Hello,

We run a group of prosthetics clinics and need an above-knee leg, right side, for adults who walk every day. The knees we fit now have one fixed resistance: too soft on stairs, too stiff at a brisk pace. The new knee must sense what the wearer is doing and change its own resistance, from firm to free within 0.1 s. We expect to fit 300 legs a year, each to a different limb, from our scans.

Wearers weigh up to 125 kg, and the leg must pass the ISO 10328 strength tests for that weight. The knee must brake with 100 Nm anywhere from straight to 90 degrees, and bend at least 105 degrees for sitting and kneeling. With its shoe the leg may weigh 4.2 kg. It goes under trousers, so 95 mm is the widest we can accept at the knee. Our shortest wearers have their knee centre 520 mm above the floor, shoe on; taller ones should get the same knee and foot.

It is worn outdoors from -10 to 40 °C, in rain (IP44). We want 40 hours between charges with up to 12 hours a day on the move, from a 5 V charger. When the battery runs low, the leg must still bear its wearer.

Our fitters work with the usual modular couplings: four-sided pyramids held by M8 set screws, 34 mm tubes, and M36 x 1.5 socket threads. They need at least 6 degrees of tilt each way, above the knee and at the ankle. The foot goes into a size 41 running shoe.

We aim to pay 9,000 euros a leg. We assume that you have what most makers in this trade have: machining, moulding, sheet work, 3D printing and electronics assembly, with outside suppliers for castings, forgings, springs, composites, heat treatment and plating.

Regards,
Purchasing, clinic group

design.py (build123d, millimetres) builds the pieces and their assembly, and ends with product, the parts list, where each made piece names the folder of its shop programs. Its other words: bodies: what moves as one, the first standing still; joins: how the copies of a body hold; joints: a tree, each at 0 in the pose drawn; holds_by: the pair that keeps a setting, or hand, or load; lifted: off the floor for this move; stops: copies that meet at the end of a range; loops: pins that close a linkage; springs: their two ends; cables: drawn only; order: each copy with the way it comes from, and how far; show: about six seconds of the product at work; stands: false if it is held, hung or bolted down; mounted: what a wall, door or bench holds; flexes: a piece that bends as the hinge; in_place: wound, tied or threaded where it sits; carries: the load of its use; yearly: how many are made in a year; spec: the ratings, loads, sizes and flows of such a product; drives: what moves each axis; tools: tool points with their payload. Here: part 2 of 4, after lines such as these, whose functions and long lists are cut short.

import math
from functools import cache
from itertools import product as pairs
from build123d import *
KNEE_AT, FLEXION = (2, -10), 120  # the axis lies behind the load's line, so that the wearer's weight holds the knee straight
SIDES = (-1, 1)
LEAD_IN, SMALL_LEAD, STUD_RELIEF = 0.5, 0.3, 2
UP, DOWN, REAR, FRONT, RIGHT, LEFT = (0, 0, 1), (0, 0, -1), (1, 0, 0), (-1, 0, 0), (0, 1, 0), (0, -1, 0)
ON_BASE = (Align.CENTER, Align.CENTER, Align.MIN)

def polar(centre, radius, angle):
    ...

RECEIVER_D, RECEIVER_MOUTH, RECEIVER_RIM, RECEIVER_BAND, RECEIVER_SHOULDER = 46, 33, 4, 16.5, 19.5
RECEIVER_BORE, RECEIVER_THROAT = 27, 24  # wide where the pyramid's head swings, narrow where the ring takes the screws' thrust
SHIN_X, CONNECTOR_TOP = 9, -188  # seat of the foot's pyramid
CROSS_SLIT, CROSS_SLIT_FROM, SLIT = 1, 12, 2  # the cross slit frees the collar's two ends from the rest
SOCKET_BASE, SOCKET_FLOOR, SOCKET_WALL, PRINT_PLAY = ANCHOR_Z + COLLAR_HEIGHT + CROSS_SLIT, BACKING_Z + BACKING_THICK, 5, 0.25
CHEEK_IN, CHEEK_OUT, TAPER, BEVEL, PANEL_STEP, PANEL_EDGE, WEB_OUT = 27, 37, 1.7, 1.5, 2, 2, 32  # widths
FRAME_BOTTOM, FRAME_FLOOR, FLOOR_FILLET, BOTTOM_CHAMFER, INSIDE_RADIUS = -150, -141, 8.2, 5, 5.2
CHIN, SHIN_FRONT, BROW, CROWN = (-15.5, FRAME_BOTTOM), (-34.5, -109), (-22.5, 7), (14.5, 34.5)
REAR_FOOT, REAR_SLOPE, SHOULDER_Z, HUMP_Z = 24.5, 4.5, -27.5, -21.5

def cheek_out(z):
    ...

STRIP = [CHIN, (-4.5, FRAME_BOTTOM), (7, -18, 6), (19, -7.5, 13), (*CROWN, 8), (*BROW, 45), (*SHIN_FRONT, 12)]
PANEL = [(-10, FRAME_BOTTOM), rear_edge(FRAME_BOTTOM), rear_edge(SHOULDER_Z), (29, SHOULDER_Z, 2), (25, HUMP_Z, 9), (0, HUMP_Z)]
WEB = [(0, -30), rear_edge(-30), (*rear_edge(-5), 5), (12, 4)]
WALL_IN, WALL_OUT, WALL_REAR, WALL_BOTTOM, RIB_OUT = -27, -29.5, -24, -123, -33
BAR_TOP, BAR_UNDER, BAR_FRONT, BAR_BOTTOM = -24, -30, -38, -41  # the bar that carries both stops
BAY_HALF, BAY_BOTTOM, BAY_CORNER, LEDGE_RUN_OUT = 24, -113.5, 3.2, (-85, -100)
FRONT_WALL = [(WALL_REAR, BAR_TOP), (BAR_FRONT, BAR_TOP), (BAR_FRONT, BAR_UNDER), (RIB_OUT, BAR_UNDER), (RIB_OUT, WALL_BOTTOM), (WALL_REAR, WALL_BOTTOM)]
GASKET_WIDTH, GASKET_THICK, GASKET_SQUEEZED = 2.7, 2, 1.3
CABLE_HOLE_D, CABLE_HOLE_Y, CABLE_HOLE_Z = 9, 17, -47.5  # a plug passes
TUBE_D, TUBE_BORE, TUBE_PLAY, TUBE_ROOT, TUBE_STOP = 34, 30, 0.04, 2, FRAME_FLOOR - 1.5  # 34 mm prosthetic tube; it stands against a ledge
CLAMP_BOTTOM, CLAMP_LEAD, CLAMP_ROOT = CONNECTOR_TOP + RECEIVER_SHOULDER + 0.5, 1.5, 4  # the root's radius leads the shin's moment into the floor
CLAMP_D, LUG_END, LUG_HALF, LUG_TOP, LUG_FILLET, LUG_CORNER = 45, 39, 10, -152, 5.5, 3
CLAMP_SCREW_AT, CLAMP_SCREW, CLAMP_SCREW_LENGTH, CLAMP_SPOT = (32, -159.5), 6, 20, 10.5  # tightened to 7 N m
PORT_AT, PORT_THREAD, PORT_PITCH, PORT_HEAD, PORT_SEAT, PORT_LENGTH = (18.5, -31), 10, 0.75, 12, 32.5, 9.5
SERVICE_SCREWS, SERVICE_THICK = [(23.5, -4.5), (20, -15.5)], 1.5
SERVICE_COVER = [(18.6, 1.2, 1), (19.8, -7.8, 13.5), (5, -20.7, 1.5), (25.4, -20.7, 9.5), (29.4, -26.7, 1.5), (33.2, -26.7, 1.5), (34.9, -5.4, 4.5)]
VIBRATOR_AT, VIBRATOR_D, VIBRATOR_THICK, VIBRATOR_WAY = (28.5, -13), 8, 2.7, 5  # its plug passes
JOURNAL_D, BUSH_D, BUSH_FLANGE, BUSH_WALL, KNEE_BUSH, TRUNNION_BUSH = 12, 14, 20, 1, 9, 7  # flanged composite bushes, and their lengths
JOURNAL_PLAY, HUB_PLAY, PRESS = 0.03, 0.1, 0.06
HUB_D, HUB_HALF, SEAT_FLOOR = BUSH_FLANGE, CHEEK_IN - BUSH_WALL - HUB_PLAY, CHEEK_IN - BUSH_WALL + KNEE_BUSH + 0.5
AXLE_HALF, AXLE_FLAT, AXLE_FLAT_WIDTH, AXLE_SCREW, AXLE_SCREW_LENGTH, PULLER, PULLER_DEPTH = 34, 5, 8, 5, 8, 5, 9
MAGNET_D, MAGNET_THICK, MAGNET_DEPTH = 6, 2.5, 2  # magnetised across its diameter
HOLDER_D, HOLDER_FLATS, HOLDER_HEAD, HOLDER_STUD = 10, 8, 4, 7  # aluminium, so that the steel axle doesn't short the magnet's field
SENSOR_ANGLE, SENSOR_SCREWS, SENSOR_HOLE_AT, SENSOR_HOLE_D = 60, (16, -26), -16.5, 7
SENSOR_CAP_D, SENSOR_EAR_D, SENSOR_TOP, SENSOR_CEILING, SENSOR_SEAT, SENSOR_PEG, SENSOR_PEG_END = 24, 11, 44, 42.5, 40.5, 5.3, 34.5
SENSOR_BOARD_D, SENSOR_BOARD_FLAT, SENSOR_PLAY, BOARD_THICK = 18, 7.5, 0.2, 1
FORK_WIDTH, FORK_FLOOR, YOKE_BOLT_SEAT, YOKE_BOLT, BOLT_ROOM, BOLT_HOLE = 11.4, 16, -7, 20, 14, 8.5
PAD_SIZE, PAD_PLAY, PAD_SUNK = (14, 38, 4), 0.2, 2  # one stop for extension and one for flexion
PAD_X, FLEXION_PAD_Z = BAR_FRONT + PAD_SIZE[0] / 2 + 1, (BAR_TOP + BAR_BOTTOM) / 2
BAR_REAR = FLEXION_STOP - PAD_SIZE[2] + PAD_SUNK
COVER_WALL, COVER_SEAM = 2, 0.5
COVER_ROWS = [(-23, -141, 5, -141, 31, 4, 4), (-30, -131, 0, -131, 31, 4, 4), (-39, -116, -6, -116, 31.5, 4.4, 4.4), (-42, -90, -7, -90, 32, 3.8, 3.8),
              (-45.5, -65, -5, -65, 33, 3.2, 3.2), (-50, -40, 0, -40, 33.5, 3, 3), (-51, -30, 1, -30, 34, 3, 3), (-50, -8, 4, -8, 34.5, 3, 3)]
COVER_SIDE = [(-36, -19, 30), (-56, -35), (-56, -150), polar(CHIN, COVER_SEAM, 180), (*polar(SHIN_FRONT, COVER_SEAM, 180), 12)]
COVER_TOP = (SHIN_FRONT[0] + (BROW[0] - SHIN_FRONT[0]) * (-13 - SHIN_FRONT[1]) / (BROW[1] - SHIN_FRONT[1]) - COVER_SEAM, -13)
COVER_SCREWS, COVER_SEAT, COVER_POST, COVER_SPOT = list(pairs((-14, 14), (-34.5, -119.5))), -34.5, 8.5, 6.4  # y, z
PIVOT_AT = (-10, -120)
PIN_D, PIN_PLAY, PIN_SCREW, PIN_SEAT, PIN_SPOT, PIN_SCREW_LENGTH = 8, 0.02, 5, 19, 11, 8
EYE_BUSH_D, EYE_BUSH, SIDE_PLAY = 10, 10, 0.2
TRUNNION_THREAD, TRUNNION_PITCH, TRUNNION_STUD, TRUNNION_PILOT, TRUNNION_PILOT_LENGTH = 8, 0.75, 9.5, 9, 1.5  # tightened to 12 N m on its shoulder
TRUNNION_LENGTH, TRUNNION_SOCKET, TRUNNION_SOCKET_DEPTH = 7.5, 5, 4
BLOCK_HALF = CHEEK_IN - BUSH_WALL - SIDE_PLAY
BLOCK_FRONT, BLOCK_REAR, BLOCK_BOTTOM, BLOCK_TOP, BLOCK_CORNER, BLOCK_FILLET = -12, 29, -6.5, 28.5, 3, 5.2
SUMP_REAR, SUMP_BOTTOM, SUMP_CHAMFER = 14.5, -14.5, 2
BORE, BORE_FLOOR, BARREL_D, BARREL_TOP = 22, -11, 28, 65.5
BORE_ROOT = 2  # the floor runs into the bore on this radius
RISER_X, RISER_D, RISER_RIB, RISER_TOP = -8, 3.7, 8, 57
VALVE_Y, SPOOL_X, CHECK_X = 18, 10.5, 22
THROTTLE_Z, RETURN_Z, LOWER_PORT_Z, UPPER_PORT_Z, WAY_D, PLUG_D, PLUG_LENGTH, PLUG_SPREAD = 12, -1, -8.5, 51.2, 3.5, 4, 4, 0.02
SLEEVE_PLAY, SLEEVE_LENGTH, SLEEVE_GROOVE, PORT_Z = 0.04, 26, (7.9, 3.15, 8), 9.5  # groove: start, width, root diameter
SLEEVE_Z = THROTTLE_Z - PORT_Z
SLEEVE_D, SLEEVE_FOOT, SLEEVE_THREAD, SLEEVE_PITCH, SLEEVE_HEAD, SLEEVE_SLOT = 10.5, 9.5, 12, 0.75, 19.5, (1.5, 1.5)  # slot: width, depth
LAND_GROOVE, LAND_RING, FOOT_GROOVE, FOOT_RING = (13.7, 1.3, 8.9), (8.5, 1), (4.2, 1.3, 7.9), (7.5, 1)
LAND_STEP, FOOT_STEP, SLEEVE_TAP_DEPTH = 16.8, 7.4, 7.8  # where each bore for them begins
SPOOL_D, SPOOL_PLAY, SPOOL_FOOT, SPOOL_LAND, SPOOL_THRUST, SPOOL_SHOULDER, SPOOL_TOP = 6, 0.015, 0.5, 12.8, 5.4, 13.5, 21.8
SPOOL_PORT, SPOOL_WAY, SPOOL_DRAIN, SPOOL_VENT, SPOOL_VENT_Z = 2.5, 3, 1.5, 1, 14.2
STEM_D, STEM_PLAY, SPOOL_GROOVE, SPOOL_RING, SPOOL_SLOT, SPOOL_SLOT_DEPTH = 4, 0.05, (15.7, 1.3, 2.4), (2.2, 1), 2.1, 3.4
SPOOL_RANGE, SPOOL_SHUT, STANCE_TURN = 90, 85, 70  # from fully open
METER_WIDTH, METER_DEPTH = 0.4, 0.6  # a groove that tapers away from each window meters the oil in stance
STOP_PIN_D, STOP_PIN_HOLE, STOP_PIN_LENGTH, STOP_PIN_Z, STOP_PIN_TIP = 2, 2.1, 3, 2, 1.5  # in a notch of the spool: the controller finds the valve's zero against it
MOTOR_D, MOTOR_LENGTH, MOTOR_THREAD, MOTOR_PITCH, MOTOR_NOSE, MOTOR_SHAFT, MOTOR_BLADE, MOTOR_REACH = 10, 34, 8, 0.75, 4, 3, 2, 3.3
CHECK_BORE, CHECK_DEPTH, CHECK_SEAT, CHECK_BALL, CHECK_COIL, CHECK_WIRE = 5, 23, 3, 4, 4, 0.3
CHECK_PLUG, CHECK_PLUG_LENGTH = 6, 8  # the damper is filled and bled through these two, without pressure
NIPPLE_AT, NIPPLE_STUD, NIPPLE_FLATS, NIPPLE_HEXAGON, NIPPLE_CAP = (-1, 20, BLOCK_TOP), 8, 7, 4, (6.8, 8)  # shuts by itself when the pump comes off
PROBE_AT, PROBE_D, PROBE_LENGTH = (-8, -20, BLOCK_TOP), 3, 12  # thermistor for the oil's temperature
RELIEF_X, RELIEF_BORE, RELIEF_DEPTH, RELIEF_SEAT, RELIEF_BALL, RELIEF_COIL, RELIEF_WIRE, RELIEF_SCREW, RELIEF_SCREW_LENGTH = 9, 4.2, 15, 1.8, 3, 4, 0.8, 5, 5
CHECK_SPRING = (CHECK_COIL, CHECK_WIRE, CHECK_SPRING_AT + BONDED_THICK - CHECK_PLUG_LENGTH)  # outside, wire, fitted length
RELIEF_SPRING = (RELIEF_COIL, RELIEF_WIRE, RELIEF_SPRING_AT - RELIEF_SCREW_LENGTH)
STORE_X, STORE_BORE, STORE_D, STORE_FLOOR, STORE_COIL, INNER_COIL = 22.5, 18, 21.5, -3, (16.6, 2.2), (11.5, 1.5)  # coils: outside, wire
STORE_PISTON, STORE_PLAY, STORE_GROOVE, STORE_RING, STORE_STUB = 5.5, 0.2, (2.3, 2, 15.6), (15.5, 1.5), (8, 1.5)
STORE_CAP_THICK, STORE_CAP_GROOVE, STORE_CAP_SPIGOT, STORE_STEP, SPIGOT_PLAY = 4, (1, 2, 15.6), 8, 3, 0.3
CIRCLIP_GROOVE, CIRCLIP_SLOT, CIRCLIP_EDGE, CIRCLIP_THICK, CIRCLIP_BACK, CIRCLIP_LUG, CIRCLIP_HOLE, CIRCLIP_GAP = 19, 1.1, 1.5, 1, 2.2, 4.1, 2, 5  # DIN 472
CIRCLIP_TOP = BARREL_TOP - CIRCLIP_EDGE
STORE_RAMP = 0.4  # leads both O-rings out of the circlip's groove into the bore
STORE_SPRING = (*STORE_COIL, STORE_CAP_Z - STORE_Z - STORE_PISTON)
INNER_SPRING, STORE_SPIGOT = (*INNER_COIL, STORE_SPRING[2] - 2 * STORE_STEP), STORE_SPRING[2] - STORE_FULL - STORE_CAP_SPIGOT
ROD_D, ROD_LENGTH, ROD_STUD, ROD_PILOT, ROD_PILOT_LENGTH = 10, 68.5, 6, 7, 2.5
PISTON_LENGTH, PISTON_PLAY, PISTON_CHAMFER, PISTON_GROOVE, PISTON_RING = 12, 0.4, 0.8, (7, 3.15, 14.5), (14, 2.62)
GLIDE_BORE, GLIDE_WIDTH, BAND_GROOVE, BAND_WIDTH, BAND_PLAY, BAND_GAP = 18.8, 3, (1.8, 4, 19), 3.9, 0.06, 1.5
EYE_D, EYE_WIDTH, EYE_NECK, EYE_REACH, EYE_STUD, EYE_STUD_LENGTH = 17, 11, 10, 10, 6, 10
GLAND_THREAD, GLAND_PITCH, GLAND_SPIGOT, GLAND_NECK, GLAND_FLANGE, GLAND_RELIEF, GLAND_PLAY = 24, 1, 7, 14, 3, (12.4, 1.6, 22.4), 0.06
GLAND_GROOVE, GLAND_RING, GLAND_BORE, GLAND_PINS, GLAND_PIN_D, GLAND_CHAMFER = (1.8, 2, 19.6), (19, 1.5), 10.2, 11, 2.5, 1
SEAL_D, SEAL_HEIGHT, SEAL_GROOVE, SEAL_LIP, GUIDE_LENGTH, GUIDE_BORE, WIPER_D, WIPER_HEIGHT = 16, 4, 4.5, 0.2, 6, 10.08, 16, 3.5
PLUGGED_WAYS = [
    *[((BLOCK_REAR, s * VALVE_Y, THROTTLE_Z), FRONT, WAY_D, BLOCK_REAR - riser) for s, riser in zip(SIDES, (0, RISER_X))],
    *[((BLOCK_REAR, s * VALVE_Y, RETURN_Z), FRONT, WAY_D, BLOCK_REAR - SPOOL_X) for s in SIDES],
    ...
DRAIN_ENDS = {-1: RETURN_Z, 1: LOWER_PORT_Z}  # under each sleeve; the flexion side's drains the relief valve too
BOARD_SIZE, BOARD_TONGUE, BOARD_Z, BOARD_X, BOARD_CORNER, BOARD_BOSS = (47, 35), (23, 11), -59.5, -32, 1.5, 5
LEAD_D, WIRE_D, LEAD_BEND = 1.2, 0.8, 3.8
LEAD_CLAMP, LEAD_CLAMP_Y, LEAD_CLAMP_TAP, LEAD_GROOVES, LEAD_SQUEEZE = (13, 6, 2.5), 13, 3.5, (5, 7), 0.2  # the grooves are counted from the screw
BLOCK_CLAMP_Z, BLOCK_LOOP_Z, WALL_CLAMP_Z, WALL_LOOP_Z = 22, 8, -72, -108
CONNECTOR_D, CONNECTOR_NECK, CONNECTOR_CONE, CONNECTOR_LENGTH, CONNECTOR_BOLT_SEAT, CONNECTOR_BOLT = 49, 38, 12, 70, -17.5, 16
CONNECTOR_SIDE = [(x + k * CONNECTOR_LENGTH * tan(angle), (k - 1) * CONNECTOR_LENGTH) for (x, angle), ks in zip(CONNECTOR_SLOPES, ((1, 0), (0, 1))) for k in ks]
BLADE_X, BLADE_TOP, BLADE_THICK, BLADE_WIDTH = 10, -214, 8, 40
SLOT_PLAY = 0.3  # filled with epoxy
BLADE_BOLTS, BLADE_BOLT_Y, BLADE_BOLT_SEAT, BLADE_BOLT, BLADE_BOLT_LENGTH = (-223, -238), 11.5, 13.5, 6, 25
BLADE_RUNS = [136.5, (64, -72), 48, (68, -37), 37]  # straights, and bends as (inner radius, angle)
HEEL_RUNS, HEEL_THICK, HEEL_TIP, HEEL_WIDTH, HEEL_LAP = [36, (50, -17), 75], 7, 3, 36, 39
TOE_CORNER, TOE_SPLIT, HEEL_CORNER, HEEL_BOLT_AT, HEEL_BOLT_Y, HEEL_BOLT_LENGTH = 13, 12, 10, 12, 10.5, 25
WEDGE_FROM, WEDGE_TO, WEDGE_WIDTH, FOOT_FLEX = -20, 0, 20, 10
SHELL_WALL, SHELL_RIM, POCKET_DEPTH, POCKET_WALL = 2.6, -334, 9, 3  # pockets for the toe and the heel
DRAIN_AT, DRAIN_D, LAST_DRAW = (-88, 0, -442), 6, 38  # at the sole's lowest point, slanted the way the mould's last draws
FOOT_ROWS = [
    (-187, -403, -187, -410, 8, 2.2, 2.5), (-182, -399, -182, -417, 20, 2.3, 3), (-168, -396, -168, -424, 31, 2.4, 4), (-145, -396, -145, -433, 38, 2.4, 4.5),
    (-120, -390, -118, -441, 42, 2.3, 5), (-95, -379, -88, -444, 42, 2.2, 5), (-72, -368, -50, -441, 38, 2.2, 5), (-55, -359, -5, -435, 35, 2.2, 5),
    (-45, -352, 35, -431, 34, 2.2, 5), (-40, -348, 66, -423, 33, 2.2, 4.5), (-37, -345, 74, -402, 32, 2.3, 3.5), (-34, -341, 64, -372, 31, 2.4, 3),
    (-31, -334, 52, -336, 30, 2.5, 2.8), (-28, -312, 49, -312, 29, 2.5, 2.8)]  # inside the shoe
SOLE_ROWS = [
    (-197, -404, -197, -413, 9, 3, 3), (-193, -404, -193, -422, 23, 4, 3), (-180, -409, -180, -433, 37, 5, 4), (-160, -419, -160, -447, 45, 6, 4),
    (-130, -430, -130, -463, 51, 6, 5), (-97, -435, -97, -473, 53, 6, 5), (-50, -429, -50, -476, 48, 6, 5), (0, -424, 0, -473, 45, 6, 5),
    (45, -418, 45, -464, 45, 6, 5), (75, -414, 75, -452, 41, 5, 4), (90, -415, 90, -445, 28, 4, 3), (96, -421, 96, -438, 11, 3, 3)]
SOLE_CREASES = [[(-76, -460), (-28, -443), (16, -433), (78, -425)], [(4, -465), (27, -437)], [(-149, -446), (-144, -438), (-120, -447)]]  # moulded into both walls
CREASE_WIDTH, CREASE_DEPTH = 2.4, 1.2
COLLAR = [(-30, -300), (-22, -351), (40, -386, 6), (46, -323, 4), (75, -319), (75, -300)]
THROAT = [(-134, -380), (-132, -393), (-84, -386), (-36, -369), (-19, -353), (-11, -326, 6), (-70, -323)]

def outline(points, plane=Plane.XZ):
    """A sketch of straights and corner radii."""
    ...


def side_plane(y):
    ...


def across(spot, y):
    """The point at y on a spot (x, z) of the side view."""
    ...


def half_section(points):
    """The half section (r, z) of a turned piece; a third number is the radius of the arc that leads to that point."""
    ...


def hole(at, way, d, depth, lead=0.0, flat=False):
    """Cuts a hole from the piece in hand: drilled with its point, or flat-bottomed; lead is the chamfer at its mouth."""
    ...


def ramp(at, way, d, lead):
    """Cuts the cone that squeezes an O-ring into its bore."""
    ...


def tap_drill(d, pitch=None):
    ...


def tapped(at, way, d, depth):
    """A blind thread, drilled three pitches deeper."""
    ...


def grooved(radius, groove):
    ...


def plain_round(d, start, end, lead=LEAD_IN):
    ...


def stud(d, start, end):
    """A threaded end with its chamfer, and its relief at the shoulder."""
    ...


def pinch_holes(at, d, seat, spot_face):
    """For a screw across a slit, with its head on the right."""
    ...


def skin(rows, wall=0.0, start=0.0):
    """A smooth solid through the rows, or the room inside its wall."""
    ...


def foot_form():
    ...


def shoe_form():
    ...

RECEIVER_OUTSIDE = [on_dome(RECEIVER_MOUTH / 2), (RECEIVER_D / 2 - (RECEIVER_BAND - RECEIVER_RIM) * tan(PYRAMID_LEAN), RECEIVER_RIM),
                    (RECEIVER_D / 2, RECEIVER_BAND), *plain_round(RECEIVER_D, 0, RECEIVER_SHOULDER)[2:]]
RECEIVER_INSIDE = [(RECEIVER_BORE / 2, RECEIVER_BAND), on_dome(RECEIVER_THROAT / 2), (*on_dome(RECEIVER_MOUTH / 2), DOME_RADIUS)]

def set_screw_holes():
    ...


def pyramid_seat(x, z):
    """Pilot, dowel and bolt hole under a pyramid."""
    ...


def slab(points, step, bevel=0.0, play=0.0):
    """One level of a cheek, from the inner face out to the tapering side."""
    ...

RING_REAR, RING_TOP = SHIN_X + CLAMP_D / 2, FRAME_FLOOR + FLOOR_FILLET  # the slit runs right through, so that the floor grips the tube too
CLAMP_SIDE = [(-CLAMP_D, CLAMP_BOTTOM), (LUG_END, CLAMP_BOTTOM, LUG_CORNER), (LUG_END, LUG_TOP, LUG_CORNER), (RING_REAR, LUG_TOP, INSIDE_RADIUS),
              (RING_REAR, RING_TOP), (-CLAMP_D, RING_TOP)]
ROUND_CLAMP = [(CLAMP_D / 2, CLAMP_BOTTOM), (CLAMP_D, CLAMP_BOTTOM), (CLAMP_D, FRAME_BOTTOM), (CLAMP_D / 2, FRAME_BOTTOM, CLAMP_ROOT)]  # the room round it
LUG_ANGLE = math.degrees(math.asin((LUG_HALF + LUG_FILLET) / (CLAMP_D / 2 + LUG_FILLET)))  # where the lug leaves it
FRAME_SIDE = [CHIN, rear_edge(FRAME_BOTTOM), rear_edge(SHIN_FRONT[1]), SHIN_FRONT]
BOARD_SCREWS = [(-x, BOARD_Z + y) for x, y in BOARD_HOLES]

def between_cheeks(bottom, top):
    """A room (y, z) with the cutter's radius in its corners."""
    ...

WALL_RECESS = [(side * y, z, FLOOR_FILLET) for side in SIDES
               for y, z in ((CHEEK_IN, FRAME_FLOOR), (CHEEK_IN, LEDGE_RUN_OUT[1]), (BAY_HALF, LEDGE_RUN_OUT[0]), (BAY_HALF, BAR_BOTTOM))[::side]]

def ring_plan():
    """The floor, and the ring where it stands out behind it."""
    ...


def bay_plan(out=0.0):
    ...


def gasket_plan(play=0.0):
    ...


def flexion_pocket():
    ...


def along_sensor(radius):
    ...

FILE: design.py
def make_frame():
    with BuildPart() as frame:
        extrude(outline(FRAME_SIDE), CHEEK_IN, dir=RIGHT)
        extrude(outline(between_cheeks(FRAME_FLOOR, CROWN[1]), Plane.YZ), 50, both=True, mode=Mode.SUBTRACT)
        with BuildSketch(Plane.YZ.offset(WALL_REAR)):
            with Locations((0, FLEXION_PAD_Z)):
                Rectangle(CHEEK_IN, BAR_TOP - BAR_BOTTOM + 2 * FLOOR_FILLET, align=(Align.MIN, Align.CENTER))
            for room in (between_cheeks(FRAME_FLOOR, BAR_BOTTOM), between_cheeks(BAR_TOP, CROWN[1])):
                add(outline(room, Plane.XY), mode=Mode.SUBTRACT)
        extrude(amount=BAR_REAR - WALL_REAR, dir=REAR)
        add(slab(STRIP, 0, BEVEL))
        add(slab(PANEL, PANEL_STEP))
        extrude(outline(WEB, side_plane(CHEEK_IN)), WEB_OUT - CHEEK_IN, dir=RIGHT)
        extrude(outline(FRONT_WALL), CHEEK_IN, dir=RIGHT)
        extrude(outline(WALL_RECESS, Plane.YZ.offset(WALL_IN)), WALL_REAR - WALL_IN, dir=REAR, mode=Mode.SUBTRACT)
        split(bisect_by=Plane((0, cheek_out(FRAME_BOTTOM) - BOTTOM_CHAMFER, FRAME_BOTTOM), z_dir=(0, 1, -1)), keep=Keep.BOTTOM)
        hole(across(PIVOT_AT, CHEEK_IN), RIGHT, BUSH_D, CHEEK_OUT - CHEEK_IN, LEAD_IN, flat=True)
        hole(across(KNEE_AT, CHEEK_IN), RIGHT, BUSH_D, SEAT_FLOOR - CHEEK_IN, LEAD_IN, flat=True)
        hole(across(PORT_AT, PORT_SEAT), RIGHT, PORT_HEAD + 1, 5, flat=True)
        hole(across(PORT_AT, PORT_SEAT), LEFT, PORT_THREAD, PORT_SEAT - CHEEK_IN, flat=True)
        hole((RIB_OUT, CABLE_HOLE_Y, CABLE_HOLE_Z), REAR, CABLE_HOLE_D, WALL_IN - RIB_OUT, flat=True)
        hole((WALL_IN, LEAD_CLAMP_Y, WALL_CLAMP_Z), FRONT, 2, WALL_IN - RIB_OUT, flat=True)
        mirror(about=Plane.XZ)
        hole(across(KNEE_AT, SEAT_FLOOR), RIGHT, BUSH_D, CHEEK_OUT - CHEEK_IN, flat=True)
        with BuildPart(mode=Mode.ADD):
            extrude(Pos(0, 0, CLAMP_BOTTOM) * ring_plan(), RING_TOP - CLAMP_BOTTOM)
            revolve(Pos(SHIN_X, 0, 0) * Rot(0, 0, LUG_ANGLE) * outline(ROUND_CLAMP), Axis((SHIN_X, 0, 0), UP), 360 - 2 * LUG_ANGLE, mode=Mode.SUBTRACT)
            extrude(outline(between_cheeks(FRAME_FLOOR, CROWN[1]), Plane.YZ), 50, both=True, mode=Mode.SUBTRACT)
            extrude(outline(CLAMP_SIDE), CLAMP_D, both=True, mode=Mode.INTERSECT)
        hole((SHIN_X, 0, CLAMP_BOTTOM), UP, TUBE_D, TUBE_STOP - CLAMP_BOTTOM, CLAMP_LEAD, flat=True)
        hole((SHIN_X, 0, TUBE_STOP), UP, TUBE_BORE, FRAME_FLOOR - TUBE_STOP, flat=True)
        with Locations((SHIN_X, 0, CLAMP_BOTTOM)):
            Box(CLAMP_D, SLIT, FRAME_FLOOR - CLAMP_BOTTOM, align=(Align.MIN, Align.CENTER, Align.MIN), mode=Mode.SUBTRACT)
        pinch_holes(CLAMP_SCREW_AT, CLAMP_SCREW, LUG_HALF, CLAMP_SPOT)
        extrude(Plane.YZ.offset(BAR_REAR) * flexion_pocket(), -PAD_SUNK, mode=Mode.SUBTRACT)
        extrude(Plane.YZ.offset(RIB_OUT) * bay_plan(), WALL_OUT - RIB_OUT, mode=Mode.SUBTRACT)
        with BuildSketch(Plane.YZ.offset(WALL_OUT)):
            for y, z in BOARD_SCREWS:
                with Locations(((y + math.copysign(BAY_HALF, y)) / 2, z)):
                    SlotCenterToCenter(BAY_HALF - abs(y), BOARD_BOSS)
        extrude(amount=BOARD_X - WALL_OUT)
        for y, z in BOARD_SCREWS:
            hole((BOARD_X, y, z), REAR, 2, WALL_IN - BOARD_X, flat=True)
        for y, z in COVER_SCREWS:
            tapped((RIB_OUT, y, z), REAR, 3, WALL_IN - RIB_OUT)
        for spot in SERVICE_SCREWS:
            hole(across(spot, -WEB_OUT), RIGHT, 3, WEB_OUT - CHEEK_IN, flat=True)
        hole(across(VIBRATOR_AT, -WEB_OUT), RIGHT, VIBRATOR_D + 0.5, VIBRATOR_THICK + 0.3, flat=True)
        hole(across(VIBRATOR_AT, -WEB_OUT), RIGHT, VIBRATOR_WAY, WEB_OUT - CHEEK_IN, flat=True)
        hole(across(along_sensor(SENSOR_HOLE_AT), CHEEK_IN), RIGHT, SENSOR_HOLE_D, CHEEK_OUT + 1 - CHEEK_IN, flat=True)
        for radius in SENSOR_SCREWS:
            hole(across(along_sensor(radius), SENSOR_PEG_END - 0.5), RIGHT, SENSOR_PEG + SENSOR_PLAY, 5, flat=True)
            hole(across(along_sensor(radius), CHEEK_IN), RIGHT, 2.5, CHEEK_OUT - CHEEK_IN, flat=True)
    return frame.part


def make_gasket():
    """Closed-cell EPDM foam round the bay."""
    with BuildPart() as gasket:
        extrude(gasket_plan(), GASKET_THICK)
    return gasket.part


def make_front_cover():
    with BuildPart() as cover:
        add(skin(COVER_ROWS))
        add(skin(COVER_ROWS, COVER_WALL, start=0.3), mode=Mode.SUBTRACT)
        extrude(outline([COVER_TOP, *COVER_SIDE]), CHEEK_OUT + 1, both=True, mode=Mode.INTERSECT)
        with BuildSketch(Plane.YZ.offset(RIB_OUT)) as posts_and_rim:
            add(gasket_plan())
            with Locations(*COVER_SCREWS):
                Circle(COVER_POST / 2)
        inside = extrude(posts_and_rim.sketch, -25, mode=Mode.PRIVATE) & skin(COVER_ROWS, COVER_WALL / 2)
        with BuildSketch(Plane.XZ) as wall:
            Polygon(*FRONT_WALL, align=None)
            offset(amount=PRINT_PLAY, kind=Kind.INTERSECTION)
        extrude(wall.sketch, CHEEK_IN + PRINT_PLAY, both=True, mode=Mode.SUBTRACT)
        add(inside)
        extrude(Plane.YZ.offset(RIB_OUT) * gasket_plan(PRINT_PLAY), -GASKET_SQUEEZED, mode=Mode.SUBTRACT)
        for y, z in COVER_SCREWS:
            hole((COVER_SEAT, y, z), FRONT, COVER_SPOT, 25, flat=True)
            hole((COVER_SEAT, y, z), REAR, 3.4, RIB_OUT - COVER_SEAT, flat=True)
    return cover.part


def make_service_cover():
    with BuildPart() as cover:
        extrude(outline(SERVICE_COVER, Plane.XY), SERVICE_THICK, dir=UP)
        with Locations(*SERVICE_SCREWS):
            Hole(3.4 / 2)
    return cover.part


def make_axle():
    with BuildPart() as axle:
        revolve(half_section([(0, -AXLE_HALF), *plain_round(JOURNAL_D - JOURNAL_PLAY, -AXLE_HALF, AXLE_HALF), (0, AXLE_HALF)]), Axis.Z)
        tapped((0, 0, AXLE_HALF), DOWN, PULLER, PULLER_DEPTH)  # takes the magnet's holder, or a puller
        with Locations((AXLE_FLAT, 0, 0)):
            Box(JOURNAL_D, JOURNAL_D, AXLE_FLAT_WIDTH, align=(Align.MIN, Align.CENTER, Align.CENTER), mode=Mode.SUBTRACT)
    return axle.part


HOLDER_OUTSIDE = [*stud(PULLER, -HOLDER_STUD, 0), (HOLDER_D / 2, 0), (HOLDER_D / 2, HOLDER_HEAD)]


def make_magnet_holder():
    with BuildPart() as holder:
        revolve(half_section([(0, -HOLDER_STUD), *HOLDER_OUTSIDE, (0, HOLDER_HEAD)]), Axis.Z)
        Box(2 * HOLDER_D, HOLDER_FLATS, 4 * HOLDER_STUD, mode=Mode.INTERSECT)
        hole((0, 0, HOLDER_HEAD), DOWN, MAGNET_D + 0.1, MAGNET_DEPTH, flat=True)
    return holder.part


def angle_board_plan(play=0.0):
    with BuildSketch() as plan:
        Circle(SENSOR_BOARD_D / 2 + play)
        with Locations((0, SENSOR_BOARD_FLAT + play)):
            Rectangle(SENSOR_BOARD_D, SENSOR_BOARD_D, align=(Align.CENTER, Align.MIN), mode=Mode.SUBTRACT)
    return plan.sketch


ANGLE_BOARD = Pos(across(KNEE_AT, SENSOR_CEILING)) * Rot(90, 0, 0) * Rot(0, 0, SENSOR_ANGLE - 90)


def make_sensor_cap():
    """On the outer side of the knee: two hollow pegs centre it on the axis, and its room centres and clocks the board."""
    ears = [along_sensor(radius) for radius in SENSOR_SCREWS]
    with BuildPart() as cap:
        with BuildSketch(side_plane(SENSOR_TOP)):
            for radius, ear in zip(SENSOR_SCREWS, ears):
                spread = math.degrees(math.acos((SENSOR_CAP_D - SENSOR_EAR_D) / 2 / abs(radius)))
                a, b = (SENSOR_ANGLE + (radius < 0) * 180 + side * spread for side in SIDES)
                Polygon(polar(KNEE_AT, SENSOR_CAP_D / 2, a), polar(ear, SENSOR_EAR_D / 2, a), polar(ear, SENSOR_EAR_D / 2, b),
                        polar(KNEE_AT, SENSOR_CAP_D / 2, b), align=None)
            with Locations(KNEE_AT):
                Circle(SENSOR_CAP_D / 2)
            with Locations(*ears):
                Circle(SENSOR_EAR_D / 2)
        extrude(amount=SENSOR_TOP - WEB_OUT)
        fillet(cap.faces().sort_by(Axis.Y)[-1].edges(), 1)
        add([slab(STRIP, 0, BEVEL, PRINT_PLAY), slab(PANEL, PANEL_STEP, play=PRINT_PLAY)], mode=Mode.SUBTRACT)
        hole((STRIP[2][0], WEB_OUT, HUMP_Z), RIGHT, 5, CHEEK_OUT - PANEL_STEP - WEB_OUT, flat=True)  # room for the cutter's radius in the cheek's corner
        with BuildSketch(side_plane(SENSOR_SEAT)):
            with Locations(*ears):
                Circle(SENSOR_PEG / 2)
        extrude(amount=SENSOR_SEAT - SENSOR_PEG_END)
        with BuildSketch(Plane(ANGLE_BOARD)):
            add(angle_board_plan(SENSOR_PLAY / 2))
            with Locations((0, SENSOR_HOLE_AT / 2)):
                SlotCenterToCenter(-SENSOR_HOLE_AT, SENSOR_HOLE_D - 2, rotation=90)
        extrude(amount=SENSOR_CEILING - WEB_OUT, mode=Mode.SUBTRACT)
        for ear in ears:
            hole(across(ear, SENSOR_SEAT), RIGHT, 5.4, SENSOR_TOP - SENSOR_SEAT, flat=True)
            hole(across(ear, SENSOR_SEAT), LEFT, 2.9, SENSOR_SEAT - SENSOR_PEG_END, flat=True)
    return cap.part


def make_lead_clamp():
    length, width, thick = LEAD_CLAMP
    with BuildPart() as clamp:
        with BuildSketch():
            with Locations(((length - width) / 2, 0)):
                RectangleRounded(length, width, width / 4)
        extrude(amount=thick)
        Hole(2.4 / 2)
        with BuildSketch(Plane.XZ):
            with Locations(*[(x, -LEAD_SQUEEZE) for x in LEAD_GROOVES]):
                SlotOverall(2 * LEAD_D, LEAD_D, rotation=90)
        extrude(amount=width, both=True, mode=Mode.SUBTRACT)
    return clamp.part


def make_stop_pad():
    """Polyurethane of 95 Shore A."""
    with BuildPart() as pad:
        Box(*PAD_SIZE, align=ON_BASE)
    return pad.part


# Damper

def block_plan(rear, rounds):
    """A level of the valve block, with the round walls (x, diameter) that stand out of it."""
    with BuildSketch() as plan:
        with Locations(((rear + BLOCK_FRONT) / 2, 0)):
            RectangleRounded(rear - BLOCK_FRONT, 2 * BLOCK_HALF, BLOCK_CORNER)
        for x, d in rounds:
            with Locations((x, 0)):
                Circle(d / 2)
        fillet([v for v in plan.vertices() if min(abs(v.X - x) for x in (BLOCK_FRONT, rear)) < 0.01 and abs(v.Y) < BARREL_D / 2], BLOCK_FILLET)
    return plan.sketch


def twin_plan(rib):
    """Barrel and accumulator side by side, with or without the rib for the upper chamber's way."""
    with BuildSketch() as plan:
        Circle(BARREL_D / 2)
        with Locations((STORE_X, 0)):
            Circle(STORE_D / 2)
        if rib:
            Rectangle(RISER_RIB, BLOCK_HALF, align=(Align.CENTER, Align.MAX))
        fillet([v for v in plan.vertices() if abs(v.Y) > 1 and abs(math.hypot(v.X, v.Y) - BARREL_D / 2) < 0.01], BLOCK_FILLET)
    return plan.sketch


GLAND_TAP_DEPTH = GLAND_NECK - GLAND_SPIGOT
GLAND_TAP_ROOM = GLAND_TAP_DEPTH + 1.5 * GLAND_PITCH
MOTOR_TAP_DEPTH = MOTOR_NOSE + 0.5
SLEEVE_CORE = tap_drill(SLEEVE_THREAD, SLEEVE_PITCH)
SLEEVE_BORES = [(SLEEVE_CORE, SLEEVE_D, LAND_STEP, FOOT_STEP), (SLEEVE_D, SLEEVE_FOOT, FOOT_STEP, 0)]  # diameter at the mouth, diameter, top, floor
TRUNNION_TAP_DEPTH = TRUNNION_STUD + 1.5 * TRUNNION_PITCH
TRUNNION_TAP_ROOM = TRUNNION_TAP_DEPTH + 2 * TRUNNION_PITCH
RELIEF_MOUTH, RELIEF_WAY = (RELIEF_X, BLOCK_HALF, LOWER_PORT_Z), BLOCK_HALF - 4.5


def make_cylinder():
    barrel, store = (0, BARREL_D), (STORE_X, STORE_D)
    with BuildPart() as body:
        extrude(Pos(0, 0, SUMP_BOTTOM) * block_plan(SUMP_REAR, [barrel]), BLOCK_BOTTOM - SUMP_BOTTOM)
        chamfer(body.edges().group_by(Axis.Z)[0], SUMP_CHAMFER)
        extrude(Pos(0, 0, BLOCK_BOTTOM) * block_plan(BLOCK_REAR, [barrel, store]), BLOCK_TOP - BLOCK_BOTTOM)
        extrude(Pos(0, 0, BLOCK_TOP) * twin_plan(rib=True), RISER_TOP - BLOCK_TOP)
        extrude(Pos(0, 0, RISER_TOP) * twin_plan(rib=False), BARREL_TOP - RISER_TOP)
        top = (0, 0, BARREL_TOP)
        hole(top, DOWN, GLAND_THREAD, GLAND_TAP_DEPTH, flat=True)
        hole(top, DOWN, GLAND_THREAD - GLAND_PITCH, GLAND_TAP_ROOM, flat=True)
        hole((0, 0, BARREL_TOP - GLAND_TAP_ROOM), DOWN, BORE, BARREL_TOP - GLAND_TAP_ROOM - BORE_FLOOR, LEAD_IN, flat=True)
        fillet(body.edges(Select.LAST).sort_by(Axis.Z)[0], BORE_ROOT)
        hole((STORE_X, 0, BARREL_TOP), DOWN, STORE_BORE, BARREL_TOP - STORE_FLOOR, LEAD_IN, flat=True)
        hole((STORE_X, 0, CIRCLIP_TOP), DOWN, CIRCLIP_GROOVE, CIRCLIP_SLOT, flat=True)
        ramp((STORE_X, 0, CIRCLIP_TOP - CIRCLIP_SLOT), DOWN, STORE_BORE, STORE_RAMP)
        for side in SIDES:
            throttle, check, pivot = (SPOOL_X, side * VALVE_Y, BLOCK_TOP), (CHECK_X, side * VALVE_Y, BLOCK_TOP), (0, side * BLOCK_HALF, 0)
            hole(throttle, DOWN, SLEEVE_THREAD, SLEEVE_TAP_DEPTH, flat=True)
            hole(throttle, DOWN, SLEEVE_CORE, SLEEVE_LENGTH - LAND_STEP, flat=True)
            for mouth, d, top, floor in SLEEVE_BORES:
                hole((*throttle[:2], SLEEVE_Z + top), DOWN, d, top - floor, (mouth - d) / 2, flat=True)
            hole(throttle, DOWN, WAY_D, BLOCK_TOP - DRAIN_ENDS[side])
            hole(check, DOWN, CHECK_PLUG, CHECK_PLUG_LENGTH + 1, flat=True)
            hole(check, DOWN, CHECK_BORE, CHECK_DEPTH)
            hole(check, DOWN, CHECK_SEAT, BLOCK_TOP - RETURN_Z)
            tapped((BLOCK_FRONT, side * LEAD_CLAMP_Y, BLOCK_CLAMP_Z), REAR, 2, LEAD_CLAMP_TAP)
            hole(pivot, (0, -side, 0), TRUNNION_PILOT, TRUNNION_PILOT_LENGTH + 0.5, flat=True)
            hole(pivot, (0, -side, 0), TRUNNION_THREAD, TRUNNION_TAP_DEPTH, flat=True)
            hole(pivot, (0, -side, 0), tap_drill(TRUNNION_THREAD, TRUNNION_PITCH), TRUNNION_TAP_ROOM, flat=True)
        hole(NIPPLE_AT, DOWN, CHECK_PLUG, NIPPLE_STUD + 1, flat=True)
        hole(NIPPLE_AT, DOWN, tap_drill(CHECK_PLUG), BLOCK_TOP - THROTTLE_Z)
        hole(PROBE_AT, DOWN, PROBE_D + 0.1, PROBE_LENGTH)
        hole(RELIEF_MOUTH, LEFT, RELIEF_SCREW, RELIEF_SCREW_LENGTH + 1.5, flat=True)
        hole(RELIEF_MOUTH, LEFT, RELIEF_BORE, RELIEF_DEPTH)
        hole(RELIEF_MOUTH, LEFT, RELIEF_SEAT, RELIEF_WAY)
        for mouth, way, d, depth in PLUGGED_WAYS:
            hole(mouth, way, PLUG_D, PLUG_LENGTH)
            hole(mouth, way, d, depth)
    return body.part


GLAND_TOP = GLAND_NECK + GLAND_FLANGE
GLAND_RADIUS = (BORE - GLAND_PLAY) / 2
GLAND_OUTSIDE = [(GLAND_RADIUS - GLAND_CHAMFER, 0), (GLAND_RADIUS, GLAND_CHAMFER), *grooved(GLAND_RADIUS, GLAND_GROOVE), (GLAND_RADIUS, GLAND_SPIGOT),
                 (GLAND_THREAD / 2, GLAND_SPIGOT + 1),
                 *grooved(GLAND_THREAD / 2, GLAND_RELIEF)[:3], (BARREL_D / 2, GLAND_NECK), (BARREL_D / 2, GLAND_TOP - LEAD_IN), (BARREL_D / 2 - LEAD_IN, GLAND_TOP)]


def make_gland():
    with BuildPart() as gland:
        revolve(half_section([(GLAND_BORE / 2, 0), *GLAND_OUTSIDE, (GLAND_BORE / 2, GLAND_TOP)]), Axis.Z)
        hole((0, 0, 0), UP, SEAL_D, GUIDE_LENGTH + SEAL_GROOVE, LEAD_IN, flat=True)
        hole((0, 0, GLAND_TOP), DOWN, WIPER_D, WIPER_HEIGHT, SMALL_LEAD, flat=True)
        for side in SIDES:
            hole((0, side * GLAND_PINS, GLAND_TOP), DOWN, GLAND_PIN_D, GLAND_FLANGE / 2)  # for a pin spanner
    return gland.part


def make_rod_guide():
    with BuildPart() as guide:
        Cylinder((SEAL_D + PRESS) / 2, GUIDE_LENGTH, align=ON_BASE)
        Hole(GUIDE_BORE / 2)
        chamfer(guide.edges().filter_by(GeomType.CIRCLE), SMALL_LEAD)
    return guide.part


PISTON_ROUND = plain_round(BORE - PISTON_PLAY, 0, PISTON_LENGTH, PISTON_CHAMFER)


def make_piston():
    """Only its wear band and glide ring touch the bore; a pilot centres it on the rod."""
    radius = PISTON_ROUND[1][0]
    with BuildPart() as piston:
        revolve(half_section([(ROD_STUD / 2, 0), *PISTON_ROUND[:2], *grooved(radius, BAND_GROOVE), *grooved(radius, PISTON_GROOVE), *PISTON_ROUND[2:],
                              (ROD_STUD / 2, PISTON_LENGTH)]), Axis.Z)
        hole((0, 0, PISTON_LENGTH), DOWN, ROD_PILOT, ROD_PILOT_LENGTH + 0.5, SMALL_LEAD, flat=True)
    return piston.part


ROD_OUTSIDE = [*stud(ROD_STUD, -PISTON_LENGTH, -ROD_PILOT_LENGTH), *plain_round(ROD_PILOT - JOURNAL_PLAY, -ROD_PILOT_LENGTH, 0)[:2],
               ((ROD_PILOT - JOURNAL_PLAY) / 2, 0), (ROD_D / 2, 0), (ROD_D / 2, ROD_LENGTH - 1), (ROD_D / 2 - 0.3, ROD_LENGTH)]


def make_rod():
    with BuildPart() as rod:
        revolve(half_section([(0, -PISTON_LENGTH), *ROD_OUTSIDE, (0, ROD_LENGTH)]), Axis.Z)
        tapped((0, 0, ROD_LENGTH), DOWN, EYE_STUD, EYE_STUD_LENGTH + 2)
    return rod.part


EYE_OUTSIDE = [*stud(EYE_STUD, -EYE_REACH - EYE_STUD_LENGTH, -EYE_REACH), (EYE_NECK / 2, -EYE_REACH), (EYE_NECK / 2, -math.sqrt(EYE_D**2 - EYE_NECK**2) / 2),
               (EYE_D / 2, 0, -EYE_D / 2), (0, EYE_D / 2, -EYE_D / 2)]


def make_rod_eye():
    with BuildPart() as eye:
        revolve(half_section([(0, -EYE_REACH - EYE_STUD_LENGTH), *EYE_OUTSIDE]), Axis.Z)
        Box(2 * EYE_D, EYE_WIDTH, 4 * EYE_D, mode=Mode.INTERSECT)
        for side in SIDES:
            hole((0, side * EYE_WIDTH / 2, 0), (0, -side, 0), EYE_BUSH_D, EYE_WIDTH / 2, SMALL_LEAD, flat=True)
    return eye.part


def make_upper_pin():
    with BuildPart() as pin:
        revolve(half_section([(0, -PIN_SEAT), *plain_round(PIN_D - PIN_PLAY, -PIN_SEAT, PIN_SEAT, SMALL_LEAD), (0, PIN_SEAT)]), Axis.Z)
        for side in SIDES:
            tapped((0, 0, side * PIN_SEAT), (0, 0, -side), PIN_SCREW, PIN_SCREW_LENGTH + 1.5)
    return pin.part


TRUNNION_RELIEF = (-TRUNNION_PILOT_LENGTH - 1.3, 1.3, TRUNNION_THREAD - 1.4 * TRUNNION_PITCH)

TRUNNION_OUTSIDE = [*plain_round(TRUNNION_THREAD, -TRUNNION_STUD, 0, 0.6)[:2], *grooved(TRUNNION_THREAD / 2, TRUNNION_RELIEF)[:3],
                    *plain_round(TRUNNION_PILOT - JOURNAL_PLAY, -TRUNNION_PILOT_LENGTH, 0)[:2], ((TRUNNION_PILOT - JOURNAL_PLAY) / 2, 0),
                    *plain_round(JOURNAL_D - JOURNAL_PLAY, 0, TRUNNION_LENGTH, SMALL_LEAD)]


def make_trunnion():
    """A shoulder screw: piloted and tightened in the valve block, it turns in the cheek's bush."""
    with BuildPart() as pin:
        revolve(half_section([(0, -TRUNNION_STUD), *TRUNNION_OUTSIDE, (0, TRUNNION_LENGTH)]), Axis.Z)
        hole((0, 0, TRUNNION_LENGTH), DOWN, TRUNNION_SOCKET, TRUNNION_SOCKET_DEPTH + 1)
        hexagon_socket(TRUNNION_LENGTH, TRUNNION_SOCKET, TRUNNION_SOCKET_DEPTH)
    return pin.part


def sleeve_outside(stock=0.0):
    """Foot, feed groove, land and thread; stock is left on foot and land for grinding."""
    foot, land = ((d - SLEEVE_PLAY) / 2 + stock for d in (SLEEVE_FOOT, SLEEVE_D))
    return [*plain_round(2 * foot, 0, FOOT_STEP, LEAD_IN + stock)[:2], *grooved(foot, FOOT_GROOVE), *grooved(foot, SLEEVE_GROOVE)[:3],
            grooved(land, SLEEVE_GROOVE)[3], *grooved(land, LAND_GROOVE), (land, SLEEVE_HEAD + stock), (SLEEVE_THREAD / 2, SLEEVE_HEAD + SLEEVE_PITCH),
            *plain_round(SLEEVE_THREAD, 0, SLEEVE_LENGTH)[2:]]


def make_valve_sleeve():
    top = (0, 0, SLEEVE_LENGTH)
    with BuildPart() as body:
        revolve(half_section([(STEM_D / 2, 0), *sleeve_outside(), (STEM_D / 2, SLEEVE_LENGTH)]), Axis.Z)
        hole((0, 0, 0), UP, SPOOL_D, SPOOL_SHOULDER, SMALL_LEAD, flat=True)
        ramp((0, 0, SPOOL_SHOULDER), UP, STEM_D, SMALL_LEAD)
        hole(top, DOWN, MOTOR_THREAD, MOTOR_TAP_DEPTH, flat=True)
        hole(top, DOWN, tap_drill(MOTOR_THREAD, MOTOR_PITCH), MOTOR_TAP_DEPTH + 2 * MOTOR_PITCH)
        hole((SLEEVE_D / 2, 0, PORT_Z), FRONT, SPOOL_PORT, SLEEVE_D)
        hole((0, SLEEVE_D / 2, STOP_PIN_Z), LEFT, STOP_PIN_HOLE, SLEEVE_D / 2 - 1)
        with Locations(top):
            Box(SLEEVE_SLOT[0], 2 * SLEEVE_THREAD, 2 * SLEEVE_SLOT[1], mode=Mode.SUBTRACT)  # for a driver
    return body.part


SPOOL_ROUND, STEM_ROUND = plain_round(SPOOL_D - SPOOL_PLAY, SPOOL_FOOT, SPOOL_LAND, 0.2), plain_round(STEM_D - STEM_PLAY, SPOOL_SHOULDER, SPOOL_TOP, SMALL_LEAD)
SPOOL_OUTSIDE = [*SPOOL_ROUND[:3], (SPOOL_THRUST / 2, SPOOL_LAND + 0.1), (SPOOL_THRUST / 2, SPOOL_SHOULDER), (STEM_ROUND[1][0], SPOOL_SHOULDER),
                 *grooved(STEM_ROUND[1][0], SPOOL_GROOVE), *STEM_ROUND[2:]]
NOTCH_TOP = STOP_PIN_Z + STOP_PIN_D / 2 + 0.2
WINDOW_EDGE = math.degrees(math.asin(SPOOL_PORT / SPOOL_D))
METER_FLOOR = [polar((0, 0), SPOOL_D / 2 - METER_DEPTH * (1 - share), -WINDOW_EDGE - share * (SPOOL_SHUT - 2 * WINDOW_EDGE)) for share in (0, 0.6, 1.2)]


def make_spool():
    with BuildPart() as spool:
        revolve(half_section([(0, SPOOL_FOOT), *SPOOL_OUTSIDE, (0, SPOOL_TOP)]), Axis.Z)
        with Locations((-STOP_PIN_D / 2, -STOP_PIN_D / 2, 0)):
            Box(SPOOL_D, SPOOL_D, NOTCH_TOP, align=Align.MIN, mode=Mode.SUBTRACT)  # a quarter turn between the two stops
        hole((0, 0, SPOOL_FOOT), UP, SPOOL_WAY, PORT_Z + SPOOL_PORT / 2 - SPOOL_FOOT)
        hole((0, 0, SPOOL_FOOT), UP, SPOOL_DRAIN, SPOOL_VENT_Z - SPOOL_FOOT)
        hole((SPOOL_D / 2, 0, PORT_Z), FRONT, SPOOL_PORT, SPOOL_D)
        hole((STEM_D / 2, 0, SPOOL_VENT_Z), FRONT, SPOOL_VENT, STEM_D / 2)  # drains what leaks past the land, so that the O-ring sees no high pressure
        with BuildSketch(Plane.XY.offset(PORT_Z)) as groove:
            with BuildLine():
                ThreePointArc(*METER_FLOOR)
                Polyline(METER_FLOOR[-1], (SPOOL_D, -SPOOL_D), (SPOOL_D, METER_FLOOR[0][1]), METER_FLOOR[0])
            make_face()
        for angle in (0, 180):
            extrude(Rot(0, 0, angle) * groove.sketch, METER_WIDTH / 2, both=True, mode=Mode.SUBTRACT)
        with Locations((0, 0, SPOOL_TOP)):
            Box(SPOOL_D, SPOOL_SLOT, 2 * SPOOL_SLOT_DEPTH, mode=Mode.SUBTRACT)
    return spool.part


def spring_spigot(base, length, way):
    """A step for the outer spring and a stem for the inner, from a face outward."""
    step, stem = (outside - 2 * wire - SPIGOT_PLAY for outside, wire in (STORE_COIL, INNER_COIL))
    points = [(step / 2, 0), *plain_round(step, 0, STORE_STEP, SMALL_LEAD)[2:], (stem / 2, STORE_STEP), *plain_round(stem, 0, length, 2 * LEAD_IN)[2:]]
    return [(r, base + way * z) for r, z in points]


STORE_ROUND = plain_round(STORE_BORE - STORE_PLAY, 0, STORE_PISTON, SMALL_LEAD)
STORE_OUTSIDE = [(STORE_STUB[0] / 2, -STORE_STUB[1]), (STORE_STUB[0] / 2, 0), *STORE_ROUND[:2], *grooved(STORE_ROUND[1][0], STORE_GROOVE), *STORE_ROUND[2:],
                 *spring_spigot(STORE_PISTON, STORE_SPIGOT, 1)]


def make_accumulator_piston():
    with BuildPart() as piston:
        revolve(half_section([(0, -STORE_STUB[1]), *STORE_OUTSIDE, (0, STORE_PISTON + STORE_SPIGOT)]), Axis.Z)
    return piston.part


def sleeve(outside, bore, length):
    with BuildPart() as tube:
        Cylinder(outside / 2, length, align=ON_BASE)
        Hole(bore / 2)
    return tube.part


STORE_CAP_ROUND = plain_round(STORE_BORE - STORE_PLAY / 2, 0, STORE_CAP_THICK, SMALL_LEAD)
STORE_CAP_OUTSIDE = [*spring_spigot(0, STORE_CAP_SPIGOT, -1)[::-1], *STORE_CAP_ROUND[:2],
                     *grooved(STORE_CAP_ROUND[1][0], STORE_CAP_GROOVE), *STORE_CAP_ROUND[2:]]


def make_accumulator_cap():
    """Seals the springs' room against the weather; its spigot guides them and stops the piston."""
    with BuildPart() as cap:
        revolve(half_section([(0, -STORE_CAP_SPIGOT), *STORE_CAP_OUTSIDE, (0, STORE_CAP_THICK)]), Axis.Z)
    return cap.part


def coil(outside, wire, fitted):
    return sleeve(outside, outside - 2 * wire, fitted)


def make_accumulator_spring():
    return coil(*STORE_SPRING)


def make_inner_accumulator_spring():
    return coil(*INNER_SPRING)


def make_check_spring():
    return coil(*CHECK_SPRING)


def make_relief_spring():
    return coil(*RELIEF_SPRING)


# Shin and foot

TUBE_TOP = TUBE_STOP - CONNECTOR_TOP
TUBE_RADIUS = (TUBE_D - TUBE_PLAY) / 2
TUBE_OUTSIDE = [*RECEIVER_OUTSIDE, (TUBE_RADIUS + TUBE_ROOT, RECEIVER_SHOULDER), (TUBE_RADIUS, RECEIVER_SHOULDER + TUBE_ROOT, TUBE_ROOT),
                *plain_round(2 * TUBE_RADIUS, 0, TUBE_TOP)[2:]]
TUBE_INSIDE = [(TUBE_BORE / 2, TUBE_TOP), (TUBE_BORE / 2, RECEIVER_SHOULDER + 13), (RECEIVER_BORE / 2, RECEIVER_SHOULDER + 5)]


def make_tube_adapter():
    with BuildPart() as adapter:
        revolve(half_section([*TUBE_INSIDE, *RECEIVER_INSIDE, *TUBE_OUTSIDE[1:]]), Axis.Z)
        set_screw_holes()
    return adapter.part


CONNECTOR_OUTSIDE = [(CONNECTOR_D / 2, -CONNECTOR_LENGTH), (CONNECTOR_D / 2, -CONNECTOR_CONE), (CONNECTOR_NECK / 2, 0)]
CONNECTOR_BOLTS = [(side * BLADE_BOLT_Y, z - CONNECTOR_TOP) for side, z in pairs(SIDES, BLADE_BOLTS)]
SLOT_FRONT, SLOT_TOP = BLADE_X - SHIN_X, BLADE_TOP - CONNECTOR_TOP
CONNECTOR_TAP_DEPTH = BLADE_BOLT_LENGTH - BLADE_BOLT_SEAT + SLOT_FRONT + 1.5


def make_foot_connector():
    with BuildPart() as connector:
        revolve(half_section([(0, -CONNECTOR_LENGTH), *CONNECTOR_OUTSIDE, (0, 0)]), Axis.Z)
        extrude(outline(CONNECTOR_SIDE), CONNECTOR_D, both=True, mode=Mode.INTERSECT)
        with Locations((SLOT_FRONT, 0, SLOT_TOP)):
            Box(BLADE_THICK + SLOT_PLAY, CONNECTOR_D, CONNECTOR_LENGTH, align=(Align.MIN, Align.CENTER, Align.MAX), mode=Mode.SUBTRACT)
        pyramid_seat(0, 0)
        hole((0, 0, -CONNECTOR_LENGTH), UP, BOLT_ROOM, CONNECTOR_LENGTH + CONNECTOR_BOLT_SEAT, flat=True)
        for y, z in CONNECTOR_BOLTS:
            hole((BLADE_BOLT_SEAT, y, z), REAR, 11, CONNECTOR_D / 2, flat=True)
            hole((BLADE_BOLT_SEAT, y, z), FRONT, BLADE_BOLT + 0.6, BLADE_BOLT_SEAT - SLOT_FRONT, flat=True)
            tapped((SLOT_FRONT, y, z), FRONT, BLADE_BOLT, CONNECTOR_TAP_DEPTH)
    return connector.part


def stations(runs, thick):
    """A strip that starts along +x and lies above z = 0: the point (x, z) of its underside and its heading after each straight or bend."""
    found = [((0, 0), 0)]
    for run in runs:
        point, heading = found[-1]
        if isinstance(run, tuple):
            radius = run[0] + thick if run[1] > 0 else -run[0]
            found.append((polar(polar(point, radius, heading + 90), radius, heading + run[1] - 90), heading + run[1]))
        else:
            found.append((polar(point, run, heading), heading))
    return found


def strip_side(runs, thick):
    stops = stations(runs, thick)
    with BuildSketch(Plane.XZ) as side:
        with BuildLine():
            for run, (a, start), (b, end) in zip(runs, stops, stops[1:]):
                for lift in (0, thick):
                    ends = polar(a, lift, start + 90), polar(b, lift, end + 90)
                    TangentArc(*ends, tangent=polar((0, 0), 1, start)) if isinstance(run, tuple) else Line(*ends)
            for point, heading in (stops[0], stops[-1]):
                Line(point, polar(point, thick, heading + 90))
        make_face()
    return side.sketch


def on_strip(runs, thick, station):
    (x, z), heading = stations(runs, thick)[station]
    return Pos(x, 0, z) * Rot(0, -heading, 0)


def round_end(strip, place, radius):
    """The two edges across a strip's thickness at its end."""
    short = [e for e in strip.edges() if e.geom_type == GeomType.LINE and e.length < BLADE_WIDTH / 2]
    return [e for e in short if abs((place.inverse() * Pos(e.center())).position.X) < 0.01], radius


def make_foot_blade():
    """Carbon laminate, as the foot's maker sells it. Push-off stresses it to 440 MPa; the wearer's weight on the ball bends it by 13."""
    toe, lap = on_strip(BLADE_RUNS, BLADE_THICK, -1), on_strip(BLADE_RUNS, BLADE_THICK, 2)
    with BuildPart() as blade:
        extrude(strip_side(BLADE_RUNS, BLADE_THICK), BLADE_WIDTH / 2, both=True)
        fillet(*round_end(blade, toe, TOE_CORNER))
        with BuildSketch(Plane(on_strip(BLADE_RUNS, BLADE_THICK, 3))):
            with Locations((BLADE_RUNS[0] / 2, 0)):
                SlotCenterToCenter(BLADE_RUNS[0] + TOE_SPLIT, TOE_SPLIT)
        extrude(amount=BLADE_RUNS[0] / 2, both=True, mode=Mode.SUBTRACT)
        for side in SIDES:
            for z in BLADE_BOLTS:
                hole((BLADE_TOP - z, side * BLADE_BOLT_Y, 0), UP, BLADE_BOLT + 0.6, BLADE_THICK, flat=True)
            place = Plane(lap * Pos(HEEL_LAP - HEEL_BOLT_AT, side * HEEL_BOLT_Y, 0))
            hole(place.origin, place.z_dir, BLADE_BOLT + 0.6, BLADE_THICK, flat=True)
    return blade.part


def heel_side():
    taper = outline([(-HEEL_RUNS[-1], HEEL_THICK), (0, HEEL_TIP), (0, 2 * HEEL_THICK)])
    return strip_side(HEEL_RUNS, HEEL_THICK) - on_strip(HEEL_RUNS, HEEL_THICK, -1) * taper


def make_heel_blade():
    """Carbon laminate that thins toward its tip."""
    with BuildPart() as blade:
        extrude(heel_side(), HEEL_WIDTH / 2, both=True)
        fillet(*round_end(blade, on_strip(HEEL_RUNS, HEEL_THICK, -1), HEEL_CORNER))
        fillet(*round_end(blade, Location(), HEEL_CORNER))
        for side in SIDES:
            hole((HEEL_BOLT_AT, side * HEEL_BOLT_Y, 0), UP, BLADE_BOLT + 0.6, HEEL_THICK, flat=True)
    return blade.part


BLADE_PLACE = Pos(BLADE_X, 0, BLADE_TOP) * Rot(0, 90, 0)
HEEL_PLACE = BLADE_PLACE * on_strip(BLADE_RUNS, BLADE_THICK, 2) * Pos(HEEL_LAP, 0, BLADE_THICK + HEEL_THICK) * Rot(0, 180, 0)


def make_heel_wedge():
    """Fills the fork between the two blades."""
    with BuildPart() as wedge:
        with BuildSketch() as plan:
            with Locations(((WEDGE_FROM + WEDGE_TO) / 2, HEEL_PLACE.position.Z + 25)):
                Rectangle(WEDGE_TO - WEDGE_FROM, 80)
            add(Rot(-90, 0, 0) * BLADE_PLACE * strip_side(BLADE_RUNS, BLADE_THICK), mode=Mode.SUBTRACT)
            add(Rot(-90, 0, 0) * HEEL_PLACE * heel_side(), mode=Mode.SUBTRACT)
            add(plan.faces().sort_by(Axis.Y)[1], mode=Mode.REPLACE)
        extrude(amount=WEDGE_WIDTH, dir=UP)
    return wedge.part


@cache
def foot_room():
    """The inside of the shell, with a pocket that holds the end of each blade."""
    with BuildPart() as room:
        add(skin(FOOT_ROWS, SHELL_WALL, start=0.8))
        for end, thick, width, corner in ((BLADE_PLACE * on_strip(BLADE_RUNS, BLADE_THICK, -1), BLADE_THICK, BLADE_WIDTH, TOE_CORNER),
                                          (HEEL_PLACE * on_strip(HEEL_RUNS, HEEL_THICK, -1), HEEL_TIP + 0.6, HEEL_WIDTH, HEEL_CORNER)):
            for wall, start, mode in ((POCKET_WALL, -POCKET_DEPTH, Mode.SUBTRACT), (0, -POCKET_DEPTH - corner / 2, Mode.ADD)):
                half = width / 2 + wall
                plan = outline([(start - corner, -half), (wall, -half, corner + wall), (wall, half, corner + wall), (start - corner, half)],
                               Plane.XY.offset(-wall))
                add(end * extrude(plan, thick + 2 * wall, dir=UP, mode=Mode.PRIVATE).split(Plane.YZ.offset(start), Keep.TOP), mode=mode)
    return room.part


def drain_pin():
    with BuildPart() as pin:
        with Locations(DRAIN_AT):
            Cylinder(DRAIN_D / 2, 3 * DRAIN_D, rotation=(0, LAST_DRAW, 0))
    return pin.part


def make_foot_shell():
    with BuildPart() as shell:
        add(foot_form())
        split(bisect_by=Plane.XY.offset(SHELL_RIM), keep=Keep.BOTTOM)
        add([foot_room(), drain_pin()], mode=Mode.SUBTRACT)
    return shell.part


def make_shoe_sole():
    core = skin(SOLE_ROWS, CREASE_DEPTH, start=1)
    with BuildPart() as sole:
        add(skin(SOLE_ROWS))
        for crease in SOLE_CREASES:
            with BuildSketch(Plane.XZ) as line:
                for a, b in zip(crease, crease[1:]):
                    SlotCenterPoint(((a[0] + b[0]) / 2, (a[1] + b[1]) / 2), b, CREASE_WIDTH)
            add(extrude(line.sketch, 60, both=True, mode=Mode.PRIVATE) - core, mode=Mode.SUBTRACT)
        add(shoe_form(), mode=Mode.SUBTRACT)
    return sole.part


@cache
def shoe_wall():
    return shoe_form() - foot_form()


def make_shoe_upper():
    with BuildPart() as upper:
        add(shoe_wall())
        for opening in (COLLAR, THROAT, [THROAT[-1], THROAT[-2][:2], COLLAR[0], (THROAT[-1][0], COLLAR[0][1])]):
            extrude(outline([p[:2] for p in opening] if opening is THROAT else opening), 60, both=True, mode=Mode.SUBTRACT)
    return upper.part


def make_shoe_tongue():
    with BuildPart() as tongue:
        add(shoe_wall())
        extrude(outline(THROAT), 60, both=True, mode=Mode.INTERSECT)
    return tongue.part
